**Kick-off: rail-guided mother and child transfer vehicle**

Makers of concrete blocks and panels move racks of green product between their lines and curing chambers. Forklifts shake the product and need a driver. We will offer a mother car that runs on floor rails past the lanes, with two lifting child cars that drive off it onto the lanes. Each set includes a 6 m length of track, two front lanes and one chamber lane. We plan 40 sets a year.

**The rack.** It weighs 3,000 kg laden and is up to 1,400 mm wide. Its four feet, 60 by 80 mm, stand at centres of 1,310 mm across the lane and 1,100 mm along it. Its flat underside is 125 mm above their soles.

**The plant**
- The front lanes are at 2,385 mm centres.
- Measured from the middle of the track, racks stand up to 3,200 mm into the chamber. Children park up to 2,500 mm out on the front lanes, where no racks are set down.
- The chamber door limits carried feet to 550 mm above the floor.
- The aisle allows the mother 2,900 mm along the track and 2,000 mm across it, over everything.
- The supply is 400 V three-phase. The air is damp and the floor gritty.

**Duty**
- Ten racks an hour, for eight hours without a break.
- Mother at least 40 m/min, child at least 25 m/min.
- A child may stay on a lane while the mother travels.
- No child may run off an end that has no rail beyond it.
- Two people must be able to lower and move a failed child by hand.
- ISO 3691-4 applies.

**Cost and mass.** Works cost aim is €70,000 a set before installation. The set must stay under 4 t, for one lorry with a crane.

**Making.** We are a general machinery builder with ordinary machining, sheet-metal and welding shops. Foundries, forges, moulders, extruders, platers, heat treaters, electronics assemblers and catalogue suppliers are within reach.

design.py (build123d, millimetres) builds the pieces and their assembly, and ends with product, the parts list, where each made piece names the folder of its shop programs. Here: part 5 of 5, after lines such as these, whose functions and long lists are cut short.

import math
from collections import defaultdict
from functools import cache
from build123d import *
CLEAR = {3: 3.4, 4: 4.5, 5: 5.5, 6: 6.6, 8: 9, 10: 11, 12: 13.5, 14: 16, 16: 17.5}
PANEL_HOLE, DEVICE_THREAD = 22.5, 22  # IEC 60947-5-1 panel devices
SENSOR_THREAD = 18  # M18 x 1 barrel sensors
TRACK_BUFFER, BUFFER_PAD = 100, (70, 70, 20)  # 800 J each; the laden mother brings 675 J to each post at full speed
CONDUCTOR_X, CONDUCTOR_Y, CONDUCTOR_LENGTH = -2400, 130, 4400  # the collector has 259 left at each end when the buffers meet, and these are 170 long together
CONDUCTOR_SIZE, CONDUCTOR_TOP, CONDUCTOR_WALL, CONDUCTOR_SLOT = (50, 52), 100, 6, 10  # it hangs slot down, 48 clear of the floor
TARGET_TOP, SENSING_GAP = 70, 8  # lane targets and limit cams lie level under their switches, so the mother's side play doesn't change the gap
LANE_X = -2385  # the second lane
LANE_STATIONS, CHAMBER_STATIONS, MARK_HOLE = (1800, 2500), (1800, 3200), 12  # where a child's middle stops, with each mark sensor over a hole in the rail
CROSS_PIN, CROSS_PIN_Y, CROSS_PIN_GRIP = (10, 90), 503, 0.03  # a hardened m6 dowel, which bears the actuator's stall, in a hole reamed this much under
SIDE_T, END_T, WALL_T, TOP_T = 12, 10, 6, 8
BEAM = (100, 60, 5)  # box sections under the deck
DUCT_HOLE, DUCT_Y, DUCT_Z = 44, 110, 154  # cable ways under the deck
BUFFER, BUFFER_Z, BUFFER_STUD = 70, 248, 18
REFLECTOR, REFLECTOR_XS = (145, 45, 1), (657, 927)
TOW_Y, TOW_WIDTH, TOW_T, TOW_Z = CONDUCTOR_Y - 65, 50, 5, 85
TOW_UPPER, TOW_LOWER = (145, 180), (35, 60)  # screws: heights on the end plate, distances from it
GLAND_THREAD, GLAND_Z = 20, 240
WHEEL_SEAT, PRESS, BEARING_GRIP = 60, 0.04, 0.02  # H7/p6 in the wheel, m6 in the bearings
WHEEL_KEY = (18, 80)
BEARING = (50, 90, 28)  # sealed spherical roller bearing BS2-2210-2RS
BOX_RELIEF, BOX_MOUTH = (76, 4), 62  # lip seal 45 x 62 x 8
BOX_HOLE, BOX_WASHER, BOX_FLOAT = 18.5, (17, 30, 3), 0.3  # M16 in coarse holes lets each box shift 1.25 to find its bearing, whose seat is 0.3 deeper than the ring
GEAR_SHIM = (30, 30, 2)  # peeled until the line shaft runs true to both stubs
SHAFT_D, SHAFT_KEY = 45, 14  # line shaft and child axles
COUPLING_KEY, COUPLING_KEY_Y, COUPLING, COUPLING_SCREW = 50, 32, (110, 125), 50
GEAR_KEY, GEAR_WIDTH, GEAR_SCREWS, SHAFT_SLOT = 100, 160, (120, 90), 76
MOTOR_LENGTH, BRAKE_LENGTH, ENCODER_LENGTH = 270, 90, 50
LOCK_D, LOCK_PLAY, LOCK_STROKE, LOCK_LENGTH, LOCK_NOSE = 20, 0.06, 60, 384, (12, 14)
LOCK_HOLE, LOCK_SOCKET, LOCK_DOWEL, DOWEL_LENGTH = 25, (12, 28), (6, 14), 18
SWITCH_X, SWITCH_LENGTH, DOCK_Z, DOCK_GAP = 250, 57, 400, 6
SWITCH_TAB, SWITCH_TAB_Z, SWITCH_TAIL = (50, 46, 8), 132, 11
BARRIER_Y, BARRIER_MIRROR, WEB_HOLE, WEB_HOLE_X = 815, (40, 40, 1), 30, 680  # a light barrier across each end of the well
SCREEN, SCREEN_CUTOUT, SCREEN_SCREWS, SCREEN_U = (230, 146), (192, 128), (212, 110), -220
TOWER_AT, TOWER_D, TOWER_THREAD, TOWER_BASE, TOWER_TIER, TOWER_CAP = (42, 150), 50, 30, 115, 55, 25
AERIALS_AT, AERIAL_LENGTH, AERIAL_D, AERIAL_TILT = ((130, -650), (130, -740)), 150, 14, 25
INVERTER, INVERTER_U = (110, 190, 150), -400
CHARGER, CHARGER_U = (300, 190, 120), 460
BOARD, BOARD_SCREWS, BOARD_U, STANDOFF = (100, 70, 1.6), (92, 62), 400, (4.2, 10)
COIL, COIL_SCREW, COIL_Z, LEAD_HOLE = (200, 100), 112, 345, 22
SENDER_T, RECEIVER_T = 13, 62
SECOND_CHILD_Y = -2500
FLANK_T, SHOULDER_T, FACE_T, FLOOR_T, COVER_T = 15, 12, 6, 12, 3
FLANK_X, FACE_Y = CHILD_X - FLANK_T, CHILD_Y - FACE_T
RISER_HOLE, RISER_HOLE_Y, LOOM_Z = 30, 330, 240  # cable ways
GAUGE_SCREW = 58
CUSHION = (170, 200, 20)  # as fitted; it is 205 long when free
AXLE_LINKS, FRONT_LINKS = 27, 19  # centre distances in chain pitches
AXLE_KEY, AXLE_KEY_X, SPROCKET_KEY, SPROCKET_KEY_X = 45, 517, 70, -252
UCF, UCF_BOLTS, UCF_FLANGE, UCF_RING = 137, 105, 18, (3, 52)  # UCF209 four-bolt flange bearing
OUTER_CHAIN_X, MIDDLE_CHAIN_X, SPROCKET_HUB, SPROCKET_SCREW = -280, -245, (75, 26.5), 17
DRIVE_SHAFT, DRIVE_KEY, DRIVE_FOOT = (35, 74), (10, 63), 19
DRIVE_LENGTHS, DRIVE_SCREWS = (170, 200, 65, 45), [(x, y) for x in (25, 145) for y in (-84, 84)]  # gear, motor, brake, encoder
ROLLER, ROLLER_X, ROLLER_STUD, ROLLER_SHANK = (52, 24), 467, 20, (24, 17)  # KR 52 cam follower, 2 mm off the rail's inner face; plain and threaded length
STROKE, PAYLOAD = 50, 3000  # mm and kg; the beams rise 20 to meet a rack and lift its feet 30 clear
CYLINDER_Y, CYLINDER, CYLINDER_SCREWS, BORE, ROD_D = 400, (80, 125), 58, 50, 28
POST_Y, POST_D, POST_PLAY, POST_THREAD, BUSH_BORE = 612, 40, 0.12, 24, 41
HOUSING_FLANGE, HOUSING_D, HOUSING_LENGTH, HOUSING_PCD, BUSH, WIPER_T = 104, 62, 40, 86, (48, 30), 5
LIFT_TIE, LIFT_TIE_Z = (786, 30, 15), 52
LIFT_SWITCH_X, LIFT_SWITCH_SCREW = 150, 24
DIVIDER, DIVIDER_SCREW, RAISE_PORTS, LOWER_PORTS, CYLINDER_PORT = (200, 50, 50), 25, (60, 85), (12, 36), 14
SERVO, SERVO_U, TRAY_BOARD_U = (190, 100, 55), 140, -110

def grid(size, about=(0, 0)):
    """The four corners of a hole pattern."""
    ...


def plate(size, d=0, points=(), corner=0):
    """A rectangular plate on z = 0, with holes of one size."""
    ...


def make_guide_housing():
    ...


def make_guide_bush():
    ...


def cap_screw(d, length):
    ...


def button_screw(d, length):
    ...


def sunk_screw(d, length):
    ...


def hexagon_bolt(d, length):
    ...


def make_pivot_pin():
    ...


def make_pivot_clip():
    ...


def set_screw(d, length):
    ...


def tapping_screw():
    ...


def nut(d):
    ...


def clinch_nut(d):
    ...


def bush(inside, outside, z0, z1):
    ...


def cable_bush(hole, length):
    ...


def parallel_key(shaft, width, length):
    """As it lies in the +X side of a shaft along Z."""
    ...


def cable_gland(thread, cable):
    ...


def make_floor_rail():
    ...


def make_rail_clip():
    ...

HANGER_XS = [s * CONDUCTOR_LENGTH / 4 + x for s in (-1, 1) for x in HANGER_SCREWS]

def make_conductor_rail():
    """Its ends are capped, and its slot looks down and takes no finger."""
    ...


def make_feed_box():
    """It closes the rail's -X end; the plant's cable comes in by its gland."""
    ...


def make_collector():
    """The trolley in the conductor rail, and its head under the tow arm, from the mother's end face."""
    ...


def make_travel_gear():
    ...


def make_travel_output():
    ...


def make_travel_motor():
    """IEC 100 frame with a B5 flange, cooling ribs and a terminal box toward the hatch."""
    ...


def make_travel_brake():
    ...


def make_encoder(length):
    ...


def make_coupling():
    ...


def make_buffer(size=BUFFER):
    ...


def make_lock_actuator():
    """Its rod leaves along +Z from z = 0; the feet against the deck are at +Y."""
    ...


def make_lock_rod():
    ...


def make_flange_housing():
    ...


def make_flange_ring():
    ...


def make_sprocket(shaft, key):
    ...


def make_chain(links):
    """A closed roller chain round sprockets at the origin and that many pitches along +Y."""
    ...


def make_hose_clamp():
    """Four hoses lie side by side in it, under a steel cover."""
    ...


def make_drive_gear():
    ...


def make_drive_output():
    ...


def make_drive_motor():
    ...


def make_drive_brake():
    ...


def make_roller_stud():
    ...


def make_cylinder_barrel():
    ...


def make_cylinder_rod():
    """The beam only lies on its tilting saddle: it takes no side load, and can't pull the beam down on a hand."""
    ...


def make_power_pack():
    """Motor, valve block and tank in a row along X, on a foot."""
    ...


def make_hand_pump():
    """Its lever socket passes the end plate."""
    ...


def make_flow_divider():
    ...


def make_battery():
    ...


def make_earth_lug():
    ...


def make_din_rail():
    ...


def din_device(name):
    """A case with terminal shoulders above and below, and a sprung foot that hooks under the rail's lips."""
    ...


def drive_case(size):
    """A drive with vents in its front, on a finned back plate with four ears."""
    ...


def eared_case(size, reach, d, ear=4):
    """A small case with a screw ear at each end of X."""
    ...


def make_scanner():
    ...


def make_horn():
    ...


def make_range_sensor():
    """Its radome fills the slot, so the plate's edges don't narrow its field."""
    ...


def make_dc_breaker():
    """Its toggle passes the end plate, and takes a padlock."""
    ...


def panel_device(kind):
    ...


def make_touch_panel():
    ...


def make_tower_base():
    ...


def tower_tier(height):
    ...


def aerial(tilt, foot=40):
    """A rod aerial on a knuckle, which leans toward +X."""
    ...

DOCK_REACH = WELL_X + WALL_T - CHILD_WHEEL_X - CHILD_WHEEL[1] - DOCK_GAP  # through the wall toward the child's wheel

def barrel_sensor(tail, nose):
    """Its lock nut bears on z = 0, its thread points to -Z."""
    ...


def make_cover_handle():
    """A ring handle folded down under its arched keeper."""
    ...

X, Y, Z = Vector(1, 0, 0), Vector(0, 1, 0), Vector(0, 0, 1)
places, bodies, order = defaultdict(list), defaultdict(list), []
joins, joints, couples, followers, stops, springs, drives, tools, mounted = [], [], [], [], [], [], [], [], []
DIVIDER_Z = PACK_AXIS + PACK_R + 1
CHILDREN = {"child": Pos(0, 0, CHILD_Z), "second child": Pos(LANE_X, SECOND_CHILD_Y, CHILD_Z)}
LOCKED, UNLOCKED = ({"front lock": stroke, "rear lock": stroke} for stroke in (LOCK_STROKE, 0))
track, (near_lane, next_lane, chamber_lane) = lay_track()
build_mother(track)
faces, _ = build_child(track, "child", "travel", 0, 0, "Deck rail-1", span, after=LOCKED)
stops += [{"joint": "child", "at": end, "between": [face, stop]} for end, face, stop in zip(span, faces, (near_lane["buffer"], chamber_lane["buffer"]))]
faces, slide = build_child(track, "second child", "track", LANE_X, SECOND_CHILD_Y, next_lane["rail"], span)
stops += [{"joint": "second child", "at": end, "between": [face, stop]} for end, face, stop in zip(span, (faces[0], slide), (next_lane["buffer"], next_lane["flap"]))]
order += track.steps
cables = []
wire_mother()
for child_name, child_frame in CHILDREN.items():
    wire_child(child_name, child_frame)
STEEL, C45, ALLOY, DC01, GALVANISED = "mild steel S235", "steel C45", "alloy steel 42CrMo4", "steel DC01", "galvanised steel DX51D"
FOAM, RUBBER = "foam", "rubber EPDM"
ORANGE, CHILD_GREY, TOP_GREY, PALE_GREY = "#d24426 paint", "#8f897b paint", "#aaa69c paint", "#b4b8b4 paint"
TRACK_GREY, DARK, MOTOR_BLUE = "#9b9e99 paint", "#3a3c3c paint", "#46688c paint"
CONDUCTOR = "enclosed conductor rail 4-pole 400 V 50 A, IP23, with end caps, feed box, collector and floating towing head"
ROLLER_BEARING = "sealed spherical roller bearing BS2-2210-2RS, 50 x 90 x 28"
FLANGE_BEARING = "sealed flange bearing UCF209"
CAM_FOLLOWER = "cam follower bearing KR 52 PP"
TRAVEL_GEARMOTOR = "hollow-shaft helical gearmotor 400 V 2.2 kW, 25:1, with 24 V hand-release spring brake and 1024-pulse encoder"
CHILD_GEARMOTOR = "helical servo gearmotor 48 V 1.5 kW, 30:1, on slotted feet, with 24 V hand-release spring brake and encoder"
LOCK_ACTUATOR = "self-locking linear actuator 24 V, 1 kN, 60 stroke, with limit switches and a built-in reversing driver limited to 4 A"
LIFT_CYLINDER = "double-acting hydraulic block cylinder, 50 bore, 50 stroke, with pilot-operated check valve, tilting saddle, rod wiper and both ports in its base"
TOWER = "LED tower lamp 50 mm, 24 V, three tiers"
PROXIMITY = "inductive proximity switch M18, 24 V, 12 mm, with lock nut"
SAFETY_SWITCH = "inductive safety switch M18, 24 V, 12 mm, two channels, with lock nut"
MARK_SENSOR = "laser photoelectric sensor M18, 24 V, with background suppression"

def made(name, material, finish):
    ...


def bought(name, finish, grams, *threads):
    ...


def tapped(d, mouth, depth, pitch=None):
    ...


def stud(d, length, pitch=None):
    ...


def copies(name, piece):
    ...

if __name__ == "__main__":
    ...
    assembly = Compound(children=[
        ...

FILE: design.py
        *copies("Guide housing", make_guide_housing()),  # Guide housing
        *copies("Guide bush", make_guide_bush()),  # Guide bush
        *copies("Clip bolt", hexagon_bolt(10, 30)),  # Clip bolt
        *copies("Box bolt", hexagon_bolt(16, 50)),  # Box bolt
        *copies("Box washer", bush(*BOX_WASHER[:2], 0, BOX_WASHER[2])),  # Box washer
        *copies("Gear screw", cap_screw(12, 30)),  # Gear screw
        *copies("Rail screw", cap_screw(12, 25)),  # Rail screw
        *copies("Guide screw", cap_screw(8, 60)),  # Guide screw
        *copies("Actuator screw", cap_screw(8, 16)),  # Actuator screw
        *copies("Tow screw", cap_screw(8, 16)),  # Tow screw

        *copies("Hub set screw", set_screw(8, 12)),  # Hub set screw
        *copies("Plate screw", cap_screw(6, 10)),  # Plate screw
        *copies("Earth screw", cap_screw(6, 8)),  # Earth screw
        *copies("Cabinet screw", cap_screw(6, 16)),  # Cabinet screw
        *copies("Panel screw", button_screw(5, 10)),  # Panel screw
        *copies("Screen screw", cap_screw(4, 8)),  # Screen screw
        *copies("Board screw", cap_screw(3, 8)),  # Board screw
        *copies("Case screw", cap_screw(6, 12)),  # Case screw
        *copies("Sensor screw", cap_screw(4, 10)),  # Sensor screw
        *copies("Ledge screw", button_screw(5, 20)),  # Ledge screw
        *copies("Axle sprocket screw", set_screw(8, 12)),  # Axle sprocket screw
        *copies("Motor sprocket screw", set_screw(8, 16)),  # Motor sprocket screw
        *copies("Bearing set screw", set_screw(8, 8)),  # Bearing set screw
        *copies("Retainer screw", sunk_screw(12, 30)),  # Retainer screw
        *copies("Bearing screw", cap_screw(14, 35)),  # Bearing screw
        *copies("Take-up screw", cap_screw(14, 45)),  # Take-up screw
        *copies("Housing screw", cap_screw(8, 20)),  # Housing screw
        *copies("Cylinder screw", cap_screw(10, 30)),  # Cylinder screw
        *copies("Beam screw", sunk_screw(12, 55)),  # Beam screw
        *copies("Tie screw", cap_screw(12, 35)),  # Tie screw
        *copies("Foot screw", cap_screw(8, 16)),  # Foot screw
        *copies("Divider screw", cap_screw(8, 60)),  # Divider screw
        *copies("Gearmotor screw", cap_screw(10, 30)),  # Gearmotor screw
        *copies("Tray screw", cap_screw(6, 8)),  # Tray screw
        *copies("Hanger screw", cap_screw(6, 8)),  # Hanger screw
        *copies("Cover screw", button_screw(6, 12)),  # Cover screw
        *copies("Tapping screw", tapping_screw()),  # Tapping screw
        *copies("Stud nut", nut(8)),  # Stud nut
        *copies("Floor nut", clinch_nut(6)),  # Floor nut
        *copies("Panel nut", clinch_nut(5)),  # Panel nut
        *copies("Standoff", bush(3, STANDOFF[0], 0, STANDOFF[1])),  # Standoff
        *copies("Buffer nut", nut(12)),  # Buffer nut
        *copies("Earth stud", bush(0, 6, 0, 16)),  # Earth stud
        *copies("Lid stud", bush(0, 6, 0, 12)),  # Lid stud
        *copies("Earth nut", nut(6)),  # Earth nut
        *copies("Floor rail", make_floor_rail()),  # Floor rail
        *copies("Rail clip", make_rail_clip()),  # Rail clip
        *copies("Conductor rail", make_conductor_rail()),  # Conductor rail
        *copies("Feed box", make_feed_box()),  # Feed box
        *copies("Collector", make_collector()),  # Collector
        *copies("Wheel key", parallel_key(WHEEL_SEAT, *WHEEL_KEY)),  # Wheel key
        *copies("Coupling key", parallel_key(SHAFT_D, SHAFT_KEY, COUPLING_KEY)),  # Coupling key
        *copies("Gear key", parallel_key(SHAFT_D, SHAFT_KEY, GEAR_KEY)),  # Gear key
        *copies("Axle key", parallel_key(SHAFT_D, SHAFT_KEY, AXLE_KEY)),  # Axle key
        *copies("Sprocket key", parallel_key(SHAFT_D, SHAFT_KEY, SPROCKET_KEY)),  # Sprocket key
        *copies("Drive key", parallel_key(DRIVE_SHAFT[0], *DRIVE_KEY)),  # Drive key
        *copies("Roller bearing inner", bush(BEARING[0], 69.8, 0, BEARING[2])),  # Roller bearing inner
        *copies("Roller bearing outer", bush(70, BEARING[1], 0, BEARING[2])),  # Roller bearing outer
        *copies("Shaft seal", bush(SHAFT_D, BOX_MOUTH, -8, 0)),  # Shaft seal
        *copies("Travel gear", make_travel_gear()),  # Travel gear
        *copies("Travel output", make_travel_output()),  # Travel output
        *copies("Travel motor", make_travel_motor()),  # Travel motor
        *copies("Travel brake", make_travel_brake()),  # Travel brake
        *copies("Travel encoder", make_encoder(ENCODER_LENGTH)),  # Travel encoder
        *copies("Coupling", make_coupling()),  # Coupling
        *copies("Gear shim", plate(GEAR_SHIM, CLEAR[12], [(0, 0)])),  # Gear shim
        *copies("Buffer", make_buffer()),  # Buffer
        *copies("Lane buffer", make_buffer()),  # Lane buffer
        *copies("Track buffer", make_buffer(TRACK_BUFFER)),  # Track buffer
        *copies("Cushion", plate(CUSHION)),  # Cushion
        *copies("Lock dowel", bush(3.6, LOCK_DOWEL[0], 0, DOWEL_LENGTH)),  # Lock dowel
        *copies("Pivot pin", make_pivot_pin()),  # Pivot pin
        *copies("Pivot clip", make_pivot_clip()),  # Pivot clip
        *copies("Cross pin", bush(0, CROSS_PIN[0], 0, CROSS_PIN[1])),  # Cross pin
        *copies("Earth lug", make_earth_lug()),  # Earth lug
        *copies("Lock actuator", make_lock_actuator()),  # Lock actuator
        *copies("Lock rod", make_lock_rod()),  # Lock rod
        *copies("Lane switch", barrel_sensor(SWITCH_TAIL, SWITCH_TAB_Z - TARGET_TOP - SENSING_GAP)),  # Lane switch
        *copies("Limit switch", barrel_sensor(SWITCH_TAIL, SWITCH_TAB_Z - TARGET_TOP - SENSING_GAP)),  # Limit switch
        *copies("Light barrier", barrel_sensor(WALL_T, SWITCH_LENGTH - WALL_T)),  # Light barrier
        *copies("Barrier mirror", plate(BARRIER_MIRROR)),  # Barrier mirror
        *copies("Dock switch", barrel_sensor(DOCK_REACH, SWITCH_LENGTH - DOCK_REACH)),  # Dock switch
        *copies("Scanner", make_scanner()),  # Scanner
        *copies("Horn", make_horn()),  # Horn
        *copies("Sending coil", eared_case((*COIL, SENDER_T), COIL_SCREW, 6)),  # Sending coil
        *copies("Receiving coil", eared_case((*COIL, RECEIVER_T), COIL_SCREW, 6)),  # Receiving coil
        *copies("Supply gland", cable_gland(GLAND_THREAD, 13)),  # Supply gland
        *copies("Sensor gland", cable_gland(12, 5.5)),  # Sensor gland
        *copies("Beam bush", cable_bush(LOCK_HOLE, BEAM[0])),  # Beam bush
        *copies("Duct bush", cable_bush(DUCT_HOLE, WALL_T)),  # Duct bush
        *copies("Riser bush", cable_bush(RISER_HOLE, FACE_T)),  # Riser bush
        *copies("Web bush", cable_bush(WEB_HOLE, SIDE_T)),  # Web bush
        *copies("Wall bush", cable_bush(LEAD_HOLE, WALL_T)),  # Wall bush
        *copies("Flank bush", cable_bush(LEAD_HOLE, FLANK_T)),  # Flank bush
        *copies("Reflector", plate(REFLECTOR)),  # Reflector
        *copies("DIN rail", make_din_rail()),  # DIN rail
        *copies("Terminal strip", din_device("Terminal strip")),  # Terminal strip
        *copies("Breaker", din_device("Breaker")),  # Breaker
        *copies("Contactor", din_device("Contactor")),  # Contactor
        *copies("Power supply", din_device("Power supply")),  # Power supply
        *copies("Safety relay", din_device("Safety relay")),  # Safety relay
        *copies("PLC", din_device("PLC")),  # PLC
        *copies("Radio", din_device("Radio")),  # Radio
        *copies("DC breaker", make_dc_breaker()),  # DC breaker
        *copies("Fuse block", din_device("Fuse block")),  # Fuse block
        *copies("Precharge relay", din_device("Precharge relay")),  # Precharge relay
        *copies("DC contactor", din_device("DC contactor")),  # DC contactor
        *copies("Converter", din_device("Converter")),  # Converter
        *copies("Inverter", drive_case(INVERTER)),  # Inverter
        *copies("Charger", drive_case(CHARGER)),  # Charger
        *copies("Servo drive", drive_case(SERVO)),  # Servo drive
        *copies("Stop button", panel_device("stop")),  # Stop button
        *copies("Selector", panel_device("selector")),  # Selector
        *copies("Key switch", panel_device("key")),  # Key switch
        *copies("Charging socket", panel_device("socket")),  # Charging socket
        *copies("Brake release", panel_device("handle")),  # Brake release
        *copies("Start button", panel_device("button")),  # Start button
        *copies("Run lamp", panel_device("lamp")),  # Run lamp
        *copies("Main switch", panel_device("isolator")),  # Main switch
        *copies("Ring nut", nut(DEVICE_THREAD)),  # Ring nut
        *copies("Touch panel", make_touch_panel()),  # Touch panel
        *copies("Tower base", make_tower_base()),  # Tower base
        *copies("Green tier", tower_tier(TOWER_TIER)),  # Green tier
        *copies("Amber tier", tower_tier(TOWER_TIER)),  # Amber tier
        *copies("Red tier", tower_tier(TOWER_TIER)),  # Red tier
        *copies("Tower cap", tower_tier(TOWER_CAP)),  # Tower cap
        *copies("Tower nut", nut(TOWER_THREAD)),  # Tower nut
        *copies("Aerial", aerial(0)),  # Aerial
        *copies("Leaning aerial", aerial(AERIAL_TILT)),  # Leaning aerial
        *copies("Pocket aerial", aerial(90, 18)),  # Pocket aerial
        *copies("Range sensor", make_range_sensor()),  # Range sensor
        *copies("Battery gauge", eared_case((104, 104, 26), GAUGE_SCREW, 4)),  # Battery gauge
        *copies("Lift switch", eared_case((30, 30, FACE_Y - POST_Y - LIFT_TIE[1] / 2 - 4), LIFT_SWITCH_SCREW, 4)),  # Lift switch
        *copies("Mark sensor", barrel_sensor(25, 48)),  # Mark sensor
        *copies("Mark sensor head", bush(0, SENSOR_THREAD, 48, 64)),  # Mark sensor head
        *copies("Sensor nut", nut(SENSOR_THREAD)),  # Sensor nut
        *copies("Flange housing", make_flange_housing()),  # Flange housing
        *copies("Flange bearing ring", make_flange_ring()),  # Flange bearing ring
        *copies("Axle sprocket", make_sprocket(SHAFT_D, SHAFT_KEY)),  # Axle sprocket
        *copies("Motor sprocket", make_sprocket(DRIVE_SHAFT[0], DRIVE_KEY[0])),  # Motor sprocket
        *copies("Front chain", make_chain(FRONT_LINKS)),  # Front chain
        *copies("Middle chain", make_chain(AXLE_LINKS - FRONT_LINKS)),  # Middle chain
        *copies("Rear chain", make_chain(AXLE_LINKS)),  # Rear chain
        *copies("Drive gear", make_drive_gear()),  # Drive gear
        *copies("Drive output", make_drive_output()),  # Drive output
        *copies("Drive motor", make_drive_motor()),  # Drive motor
        *copies("Drive brake", make_drive_brake()),  # Drive brake
        *copies("Drive encoder", make_encoder(DRIVE_LENGTHS[3])),  # Drive encoder
        *copies("Roller stud", make_roller_stud()),  # Roller stud
        *copies("Guide roller", bush(36.1, ROLLER[0], 1, ROLLER[1] + 1)),  # Guide roller
        *copies("Cylinder barrel", make_cylinder_barrel()),  # Cylinder barrel
        *copies("Cylinder rod", make_cylinder_rod()),  # Cylinder rod
        *copies("Power pack", make_power_pack()),  # Power pack
        *copies("Hand pump", make_hand_pump()),  # Hand pump
        *copies("Flow divider", make_flow_divider()),  # Flow divider
        *copies("Hose clamp", make_hose_clamp()),  # Hose clamp
        *copies("Post wiper", bush(POST_D - POST_PLAY, BUSH[0], 0, WIPER_T)),  # Post wiper
        *copies("Battery", make_battery()),  # Battery
        *copies("Cover handle", make_cover_handle()),  # Cover handle
    ])

    product = {
        "name": "Rail-guided mother and child transfer vehicle",
        "yearly": 40,
        "pieces": {
            **made("Base plate", STEEL, TRACK_GREY),
            **made("Stop foot", STEEL, TRACK_GREY),
            **made("Stop post", STEEL, TRACK_GREY),
            **made("Lane rail", STEEL, TRACK_GREY),
            **made("Rack rail", STEEL, TRACK_GREY),
            **made("Chamber rail", STEEL, TRACK_GREY),
            **made("Chamber rack rail", STEEL, TRACK_GREY),
            **made("Lane tie", STEEL, TRACK_GREY),
            **made("Mouth tie", STEEL, TRACK_GREY),
            **made("Link tie", STEEL, TRACK_GREY),
            **made("Lane post", STEEL, TRACK_GREY),
            **made("Lane foot", STEEL, TRACK_GREY),
            **made("Lane chock", STEEL, TRACK_GREY),
            **made("Lane target", STEEL, TRACK_GREY),
            **made("Rail cap", STEEL, TRACK_GREY),
            **made("Tie cap", STEEL, TRACK_GREY),
            **made("Mouth cap", STEEL, TRACK_GREY),
            **made("Post cap", STEEL, TRACK_GREY),
            **made("Rack stand", STEEL, TRACK_GREY),
            **made("Lock socket", STEEL, TRACK_GREY),
            **made("Buffer pad", STEEL, TRACK_GREY),
            **made("Conductor hanger", STEEL, TRACK_GREY),
            **made("Limit cam", STEEL, TRACK_GREY),
            **made("Pawl rail", STEEL, TRACK_GREY),
            **made("Stop flap", STEEL, TRACK_GREY),
            **made("Flap weight", STEEL, TRACK_GREY),
            **made("Flap seat", STEEL, TRACK_GREY),
            **made("Flap cheek", STEEL, TRACK_GREY),
            **made("Deck", STEEL, ORANGE),
            **made("Cross beam", STEEL, ORANGE),
            **made("Coil wall", STEEL, ORANGE),
            **made("Well wall", STEEL, ORANGE),
            **made("Side plate", STEEL, ORANGE),
            **made("Housing top", STEEL, ORANGE),
            **made("Wheel web", STEEL, ORANGE),
            **made("Bulkhead", STEEL, ORANGE),
            **made("End plate", STEEL, ORANGE),
            **made("Supply end plate", STEEL, ORANGE),
            **made("Box pad", STEEL, ORANGE),
            **made("Foot seat", STEEL, ORANGE),
            **made("Switch tab", STEEL, ORANGE),
            **made("Pawl cheek", STEEL, ORANGE),
            **made("Stop pawl", C45, "blackened steel"),
            **made("Drive hatch", STEEL, ORANGE),
            **made("Side cover", DC01, ORANGE),
            **made("Deck rail", C45, ORANGE),
            **made("Drive guard", DC01, ORANGE),
            "Guard tab": made("Tray tab", STEEL, ORANGE)["Tray tab"],
            **made("Tow arm", STEEL, DARK),
            **made("Mother wheel", ALLOY, "steel"),
            **made("Idle stub", ALLOY, "steel"),
            **made("Drive stub", ALLOY, "steel"),
            **made("Wheel spacer", STEEL, "steel"),
            **made("Axle box", "ductile iron", PALE_GREY),
            **made("Box cap", STEEL, PALE_GREY),
            **made("Line shaft", ALLOY, "steel"),
            **made("Lock pin", ALLOY, "steel"),
            **made("Lock guide", "cast iron", "cast iron"),
            **made("Cabinet back", DC01, ORANGE),
            **made("Console back", DC01, ORANGE),
            **made("Cabinet front", DC01, ORANGE),
            **made("Right cabinet end", DC01, ORANGE),
            **made("Left cabinet end", DC01, ORANGE),
            **made("Charger lid", DC01, ORANGE),
            **made("Console lid", DC01, ORANGE),
            **made("Service panel", DC01, ORANGE),
            **made("End hood", DC01, PALE_GREY),
            **made("Lid gasket", FOAM, "black rubber"),
            **made("Panel gasket", FOAM, "black rubber"),
            **made("Cover gasket", FOAM, "black rubber"),
            **made("Console gland plate", RUBBER, "black rubber"),
            **made("Charger gland plate", RUBBER, "black rubber"),
            **made("Charger plate", GALVANISED, "zinc steel"),
            **made("Console plate", GALVANISED, "zinc steel"),
            **made("Control tray", GALVANISED, "zinc steel"),
            **made("Interface board", "FR4", "green plastic"),
            **made("Drive floor", STEEL, CHILD_GREY),
            **made("Battery floor", STEEL, CHILD_GREY),
            **made("Coil flank", STEEL, CHILD_GREY),
            **made("Sensor flank", STEEL, CHILD_GREY),
            **made("Roller block", STEEL, CHILD_GREY),
            **made("Front face", STEEL, CHILD_GREY),
            **made("Rear face", STEEL, CHILD_GREY),
            **made("Shoulder", STEEL, CHILD_GREY),
            **made("Riser", STEEL, CHILD_GREY),
            **made("Tray tab", STEEL, CHILD_GREY),
            **made("Cover bar", STEEL, CHILD_GREY),
            **made("Loom bar", STEEL, CHILD_GREY),
            **made("Take-up plate", STEEL, CHILD_GREY),
            **made("Belly plate", STEEL, CHILD_GREY),
            **made("Buffer slide", STEEL, "zinc steel"),
            **made("Buffer anchor", STEEL, CHILD_GREY),
            **made("Buffer pan", STEEL, "zinc steel"),
            **made("Sensor bracket", STEEL, CHILD_GREY),
            **made("Lift tie", STEEL, CHILD_GREY),
            **made("Aerial pocket", DC01, CHILD_GREY),
            **made("Top cover", STEEL, TOP_GREY),
            **made("Lift beam", STEEL, TOP_GREY),
            **made("Window pane", "acrylic", "#57554f plastic"),
            **made("Window ledge", "aluminium 6061-T6", "aluminium"),
            **made("Ledge bracket", STEEL, CHILD_GREY),
            **made("Name plate", "aluminium 5052-H32", "white paint"),
            **made("Number plate", "aluminium 5052-H32", "white paint"),
            **made("Child wheel", C45, "blackened steel"),
            **made("Driven axle", ALLOY, "steel"),
            **made("Axle sleeve", STEEL, "zinc steel"),
            **made("Wheel retainer", STEEL, "zinc steel"),
            **made("Lift post", ALLOY, "chrome"),
            **made("Guide housing", STEEL, "blackened steel"),
            **made("Guide bush", "phosphor bronze", "bronze"),
            "Clip bolt": {"bought": "ISO4017 M10x30"},
            "Box bolt": {"bought": "ISO4017 M16x50"},
            "Box washer": {"bought": "ISO7089 M16"},
            "Gear screw": {"bought": "ISO4762 M12x30"},
            "Rail screw": {"bought": "ISO4762 M12x25"},
            "Guide screw": {"bought": "ISO4762 M8x60"},
            "Actuator screw": {"bought": "ISO4762 M8x16"},
            "Tow screw": {"bought": "ISO4762 M8x16"},
            "Hub set screw": {"bought": "ISO4026 M8x12"},
            "Plate screw": {"bought": "ISO4762 M6x10"},
            "Earth screw": {"bought": "ISO4762 M6x8"},
            "Cabinet screw": {"bought": "ISO4762 M6x16"},
            "Panel screw": {"bought": "ISO7380 M5x10"},
            "Screen screw": {"bought": "ISO4762 M4x8"},
            "Board screw": {"bought": "ISO4762 M3x8"},
            "Case screw": {"bought": "ISO4762 M6x12"},
            "Sensor screw": {"bought": "ISO4762 M4x10"},
            "Ledge screw": {"bought": "ISO7380 M5x20"},
            "Axle sprocket screw": {"bought": "ISO4026 M8x12"},
            "Motor sprocket screw": {"bought": "ISO4026 M8x16"},
            "Bearing set screw": {"bought": "ISO4026 M8x8"},
            "Retainer screw": {"bought": "ISO10642 M12x30"},
            "Bearing screw": {"bought": "ISO4762 M14x35"},
            "Take-up screw": {"bought": "ISO4762 M14x45"},
            "Housing screw": {"bought": "ISO4762 M8x20"},
            "Cylinder screw": {"bought": "ISO4762 M10x30"},
            "Beam screw": {"bought": "ISO10642 M12x55"},
            "Tie screw": {"bought": "ISO4762 M12x35"},
            "Foot screw": {"bought": "ISO4762 M8x16"},
            "Divider screw": {"bought": "ISO4762 M8x60"},
            "Gearmotor screw": {"bought": "ISO4762 M10x30"},
            "Tray screw": {"bought": "ISO4762 M6x8"},
            "Hanger screw": {"bought": "ISO4762 M6x8"},
            "Cover screw": {"bought": "ISO7380 M6x12"},
            "Tapping screw": {"bought": "TAPPING 4.2x9.5"},
            "Stud nut": {"bought": "ISO4035 M8"},
            "Floor nut": {"bought": "CLINCH M6"},
            "Panel nut": {"bought": "CLINCH M5"},
            "Standoff": {"bought": "STANDOFF M3x10"},
            "Buffer nut": {"bought": "ISO4035 M12"},
            "Earth stud": {"bought": "STUD M6x16"},
            "Lid stud": {"bought": "STUD M6x12"},
            "Earth nut": {"bought": "ISO4032 M6"},
            "Floor rail": bought("light rail 15 kg/m, 6 m", "steel", 91200),
            "Rail clip": bought("forged rail clip for M10", "zinc steel", 270),
            "Conductor rail": bought(CONDUCTOR, "#8a8d88 plastic", 9900, *[tapped(6, (x, 0, CONDUCTOR_TOP), -CONDUCTOR_WALL * Z) for x in HANGER_XS]),
            "Feed box": bought(CONDUCTOR, "#8a8d88 plastic", 500),
            "Collector": bought(CONDUCTOR, "black plastic", 1500, *[tapped(8, (-x, TOW_Y - CONDUCTOR_Y, TOW_Z), -14 * Z) for x in TOW_LOWER]),
            "Wheel key": bought("DIN 6885 A parallel key 18 x 11 x 80", "steel", 118),
            "Coupling key": bought("DIN 6885 A parallel key 14 x 9 x 50", "steel", 46),
            "Gear key": bought("DIN 6885 A parallel key 14 x 9 x 100", "steel", 96),
            "Axle key": bought("DIN 6885 A parallel key 14 x 9 x 45", "steel", 42),
            "Sprocket key": bought("DIN 6885 A parallel key 14 x 9 x 70", "steel", 66),
            "Drive key": bought("DIN 6885 A parallel key 10 x 8 x 63", "steel", 38),
            "Roller bearing inner": bought(ROLLER_BEARING, "steel", 300),
            "Roller bearing outer": bought(ROLLER_BEARING, "steel", 400),
            "Shaft seal": bought("radial lip seal 45 x 62 x 8, rubber NBR", "black rubber", 20),
            "Travel gear": bought(TRAVEL_GEARMOTOR, MOTOR_BLUE, 30000, *[tapped(12, (x, y, 0), 22 * Z) for y, x in grid(GEAR_SCREWS)]),
            "Travel output": bought(TRAVEL_GEARMOTOR, "steel", 2500, tapped(8, (0, 32.9, GEAR_WIDTH + 8), -10.4 * Y)),
            "Travel motor": bought(TRAVEL_GEARMOTOR, MOTOR_BLUE, 25000),
            "Travel brake": bought(TRAVEL_GEARMOTOR, DARK, 6000),
            "Travel encoder": bought(TRAVEL_GEARMOTOR, "aluminium", 400),
            "Coupling": bought("crowned gear coupling, 45 bores with keyways, 630 N m", "blackened steel", 4300, *[tapped(8, (0, 36, s * COUPLING_SCREW), -13.5 * Y) for s in (-1, 1)]),
            "Gear shim": bought("laminated steel shim 30 x 30 x 2 for M12", "steel", 12),
            "Buffer": bought("polyurethane buffer 70 x 70 with M12 stud", "#d8333c plastic", 330, stud(12, BUFFER_STUD)),
            "Lane buffer": bought("polyurethane buffer 70 x 70 with M12 stud", "black plastic", 330, stud(12, BUFFER_STUD)),
            "Track buffer": bought("polyurethane buffer 100 x 100 with M12 stud, 800 J", "black plastic", 800, stud(12, BUFFER_STUD)),
            "Cushion": {**bought("microcellular polyurethane buffer block 170 x 20, free length 205, 650 J", "#c9b27c rubber", 380), "material": FOAM},
            "Lock dowel": bought("ISO 8752 slotted spring pin 6 x 18", "blackened steel", 2.5),
            "Pivot pin": bought("clevis pin 16 x 40 with a 12 groove, steel", "zinc steel", 78),
            "Pivot clip": {"bought": "DIN6799 12"},
            "Cross pin": bought("ISO 8734 hardened steel dowel pin 10 x 90", "steel", 55),
            "Earth lug": bought("crimp ring terminal M6, 4 mm2", "brass", 2),
            "Lock actuator": bought(LOCK_ACTUATOR, "aluminium", 1500),
            "Lock rod": bought(LOCK_ACTUATOR, "chrome", 300),
            "Lane switch": bought(SAFETY_SWITCH, "brass", 70, stud(SENSOR_THREAD, SWITCH_TAIL, 1)),
            "Limit switch": bought(SAFETY_SWITCH, "brass", 70, stud(SENSOR_THREAD, SWITCH_TAIL, 1)),
            "Light barrier": bought("retro-reflective safety light barrier M18, 24 V, with lock nut", "steel", 70, stud(SENSOR_THREAD, WALL_T, 1)),
            "Barrier mirror": bought("self-adhesive reflector 40 x 40", "white plastic", 2),
            "Dock switch": bought(PROXIMITY, "brass", 70, stud(SENSOR_THREAD, DOCK_REACH, 1)),
            "Scanner": bought("safety laser scanner 24 V 5 W", "#3c403c plastic", 700),
            "Horn": bought("warning horn 24 V 3 W", "#3c403c plastic", 350),
            "Sending coil": bought("inductive charging pad, sender, 750 W", "white plastic", 700),
            "Receiving coil": bought("inductive charging pad with rectifier, receiver, 48 V 15 A", "white plastic", 1800),
            "Supply gland": bought("cable gland M20", "black plastic", 15, stud(GLAND_THREAD, 8, 1.5)),
            "Sensor gland": bought("nylon cable gland M12, short", "black plastic", 5, stud(12, 8, 1.5)),
            "Beam bush": bought("push-in nylon cable bush 25 x 100", "black plastic", 13),
            "Duct bush": bought("push-in nylon cable bush 44", "black plastic", 4),
            "Riser bush": bought("push-in nylon cable bush 30", "black plastic", 2),
            "Web bush": bought("push-in nylon cable bush 30 x 12", "black plastic", 3),
            "Wall bush": bought("push-in nylon cable bush 22 x 6", "black plastic", 1),
            "Flank bush": bought("push-in nylon cable bush 22 x 15", "black plastic", 2),
            "Reflector": bought("self-adhesive reflector strip 145 x 45", "white plastic", 7),
            "DIN rail": bought("EN 60715 top-hat rail 35 x 7.5, slotted", "zinc steel", 170),
            "Terminal strip": bought("DIN rail plug-in terminal blocks 6 mm2 with earth terminals", "#9a9da0 plastic", 300),
            "Breaker": bought("DIN rail circuit breaker 3-pole 400 V 16 A", "white plastic", 350),
            "Contactor": bought("DIN rail safety contactor 3-pole 400 V 18 A with mirror contact, 24 V coil", "#d9d9d4 plastic", 500),
            "Power supply": bought("DIN rail power supply 400 V to 24 V 10 A", "aluminium", 900),
            "Safety relay": bought("DIN rail programmable safety relay 24 V, 24 inputs, 6 two-channel outputs of 6 A on their own supply, with safe link over Ethernet", "#e8c414 plastic", 350),
            "PLC": bought("DIN rail PLC 24 V with Ethernet, 24 inputs, 16 relay outputs", "#4a5560 plastic", 450),
            "Radio": bought("DIN rail wireless LAN client 24 V, two Ethernet ports", "#2f5f8f plastic", 350),
            "DC breaker": bought("panel circuit breaker 2-pole 60 V DC 63 A, sealed and lockable", "black plastic", 300),
            "Fuse block": bought("DIN rail distribution block 2-pole 58 V DC 100 A with five blade fuses: 3 x 20 A, 10 A, 2 A", "white plastic", 250),
            "Precharge relay": bought("DIN rail precharge relay 48 V DC with 47 ohm resistor, 24 V coil", "#9a9da0 plastic", 100),
            "DC contactor": bought("DIN rail safety contactor 2-pole 48 V DC 100 A with mirror contact, 24 V coil", "black plastic", 500),
            "Converter": bought("DIN rail converter 48 V to 24 V 10 A with input fuse", "aluminium", 500),
            "Inverter": bought("frequency inverter 400 V 2.2 kW with braking resistor, encoder input, brake output and safe torque off", "#33373b plastic", 2000),
            "Charger": bought("inductive charger 400 V 1.5 kW for two pads", "aluminium", 6000),
            "Servo drive": bought("servo drive 48 V 40 A, 80 A peak, with brake output and two-channel safe torque off", "black paint", 1000),
            "Stop button": bought("emergency stop button 22 mm, two channels", "#c8202c plastic", 60, stud(DEVICE_THREAD, 20, 1.5)),
            "Selector": bought("selector switch 22 mm", "black plastic", 45, stud(DEVICE_THREAD, 20, 1.5)),
            "Key switch": bought("key switch 22 mm with two keys", "#4a4a48 plastic", 70, stud(DEVICE_THREAD, 20, 1.5)),
            "Charging socket": bought("panel socket 2-pole 60 V DC 30 A with cap, 22 mm fixing", "black plastic", 40, stud(DEVICE_THREAD, 20, 1.5)),
            "Brake release": bought("spring-return pull handle with Bowden cable, 22 mm fixing", "#c8202c plastic", 250, stud(DEVICE_THREAD, 20, 1.5)),
            "Start button": bought("push button 22 mm", "#2c7a4a plastic", 40, stud(DEVICE_THREAD, 20, 1.5)),
            "Run lamp": bought("LED pilot lamp 22 mm 24 V", "#5cf0a0 plastic", 25, stud(DEVICE_THREAD, 20, 1.5)),
            "Main switch": bought("main switch 3-pole 400 V 25 A, lockable in the off position with a padlock, 22 mm fixing", "#b82a26 plastic", 130, stud(DEVICE_THREAD, 20, 1.5)),
            "Ring nut": bought("lock nut M22 x 1.5", "zinc steel", 10, tapped(DEVICE_THREAD, (0, 0, 0), 6 * Z, 1.5)),
            "Touch panel": bought("touch panel 7 inch, 24 V", "#d8d8cc plastic", 650, *[tapped(4, (x, y, 0), 7 * Z) for x, y in grid(SCREEN_SCREWS)]),
            "Tower base": bought(TOWER, "#dcd8d0 plastic", 150, stud(TOWER_THREAD, 16, 1.5)),
            "Green tier": bought(TOWER, "#b8b070 plastic", 50),
            "Amber tier": bought(TOWER, "#ffb020 plastic", 50),
            "Red tier": bought(TOWER, "#e8602a plastic", 50),
            "Tower cap": bought(TOWER, "#dcd8d0 plastic", 20),
            "Tower nut": bought("lock nut M30 x 1.5", "zinc steel", 18, tapped(TOWER_THREAD, (0, 0, 0), 6 * Z, 1.5)),
            "Aerial": bought("rod aerial 2.4 GHz with M8 stud", "white plastic", 25, stud(8, 10)),
            "Leaning aerial": bought("rod aerial 5 GHz with M8 stud", "white plastic", 25, stud(8, 10)),
            "Pocket aerial": bought("right-angle rod aerial 2.4 GHz with M8 stud", "white plastic", 25, stud(8, 10)),
            "Range sensor": bought("safety radar sensor 24 V, field 110 by 60 degrees, range 4 m", "#45423c plastic", 90),
            "Battery gauge": bought("battery gauge display 24 V with CAN input", "black plastic", 150),
            "Lift switch": bought("inductive proximity switch, block form, 24 V, 10 mm", "#e07818 plastic", 70),
            "Mark sensor": bought(MARK_SENSOR, "steel", 60, stud(SENSOR_THREAD, 25, 1)),
            "Mark sensor head": bought(MARK_SENSOR, "#30c890 plastic", 5),
            "Sensor nut": bought("lock nut M18 x 1", "zinc steel", 7, tapped(SENSOR_THREAD, (0, 0, 0), 4 * Z, 1)),
            "Flange housing": bought(FLANGE_BEARING, "#2f5a48 paint", 1700),
            "Flange bearing ring": bought(FLANGE_BEARING, "steel", 500, tapped(8, (0, 30, UCF_RING[1] - 7), -7.5 * Y)),
            "Axle sprocket": bought("sprocket 12B-1, 18 hardened teeth, 45 bore with keyway", "blackened steel", 1100, tapped(8, (0, SPROCKET_HUB[0] / 2, SPROCKET_SCREW), -15 * Y)),
            "Motor sprocket": bought("sprocket 12B-1, 18 hardened teeth, 35 bore with keyway", "blackened steel", 1250, tapped(8, (0, SPROCKET_HUB[0] / 2, SPROCKET_SCREW), -20 * Y)),
            "Front chain": bought("roller chain 12B-1, 56 links", "steel", 1230),
            "Middle chain": bought("roller chain 12B-1, 34 links", "steel", 750),
            "Rear chain": bought("roller chain 12B-1, 72 links", "steel", 1580),
            "Drive gear": bought(CHILD_GEARMOTOR, MOTOR_BLUE, 14000),
            "Drive output": bought(CHILD_GEARMOTOR, "steel", 1000),
            "Drive motor": bought(CHILD_GEARMOTOR, "black paint", 9000),
            "Drive brake": bought(CHILD_GEARMOTOR, DARK, 2200),
            "Drive encoder": bought(CHILD_GEARMOTOR, "aluminium", 300),
            "Roller stud": bought(CAM_FOLLOWER, "steel", 260, {**tapped(ROLLER_STUD, (0, 0, -ROLLER_SHANK[0]), -ROLLER_SHANK[1] * Z, 1.5), "male": True}),
            "Guide roller": bought(CAM_FOLLOWER, "steel", 200),
            "Cylinder barrel": bought(LIFT_CYLINDER, "blackened steel", 4500, *[tapped(10, (x, y, 0), -22 * Z) for x, y in grid((CYLINDER_SCREWS, CYLINDER_SCREWS))]),
            "Cylinder rod": bought(LIFT_CYLINDER, "chrome", 1000),
            "Power pack": bought("hydraulic power pack 48 V 0.8 kW, 5 l/min, with tank, remote filler, starter relay, relief valve, reversing valve and counterbalance valve", DARK, 14000, *[tapped(8, (s * DIVIDER_SCREW, 0, DIVIDER_Z), -16 * Z) for s in (-1, 1)]),
            "Hand pump": bought("hydraulic hand pump, 10 cm3 a stroke, with check and relief valves and a socket for a 12 mm bar", DARK, 1100),
            "Flow divider": bought("four-way gear flow divider with a relief valve in each section, on a manifold with four return ports, G1/4", "aluminium", 2400),
            "Hose clamp": bought("four-way hose clamp for 8 mm, with steel cover plate", "black plastic", 90),
            "Post wiper": {**bought("felt wiper ring 40 x 48 x 5", "#8a8578 plastic", 1), "material": "felt"},
            "Battery": bought("lithium iron phosphate battery 48 V 100 Ah with main fuse, thermistors, and a protection board that counts the charge and has a CAN port", "#24466e paint", 45000),
            "Cover handle": bought("folding ring handle with M8 stud", "blackened steel", 70, stud(8, 12)),
        },
        "bodies": bodies, "joins": joins, "joints": sorted(joints, key=lambda joint: (joint["on"] != "track", joint["on"] != "travel")), "stops": stops, "couples": couples,
        "followers": followers, "springs": springs, "drives": drives, "tools": tools, "cables": cables, "order": order, "stands": False, "mounted": mounted,
        "show": [{"move": {"rear lock": LOCK_STROKE}, "seconds": 0.5},
                 {"move": {"child": CHAMBER_STATIONS[-1], "second child lift": STROKE}, "seconds": 1.4},
                 {"move": {"child lift": STROKE}, "seconds": 0.5},
                 {"move": {"child": 0, "second child": -LANE_STATIONS[0] - SECOND_CHILD_Y}, "seconds": 1.5},
                 {"move": {"child lift": 0, "second child lift": 0}, "seconds": 0.5},
                 {"move": UNLOCKED, "seconds": 0.4},
                 {"move": {"travel": LANE_X, "second child": 0}, "seconds": 1.3},
                 {"move": {"front lock": LOCK_STROKE}, "seconds": 0.4}],
        "carries": [{"on": [copy for copy in bodies[f"{name} lift"] if copy.startswith("Lift beam")], "newtons": round(9.81 * PAYLOAD)} for name in CHILDREN],
        "spec": {"grams": 3_000_000, "volts": 400},
    }
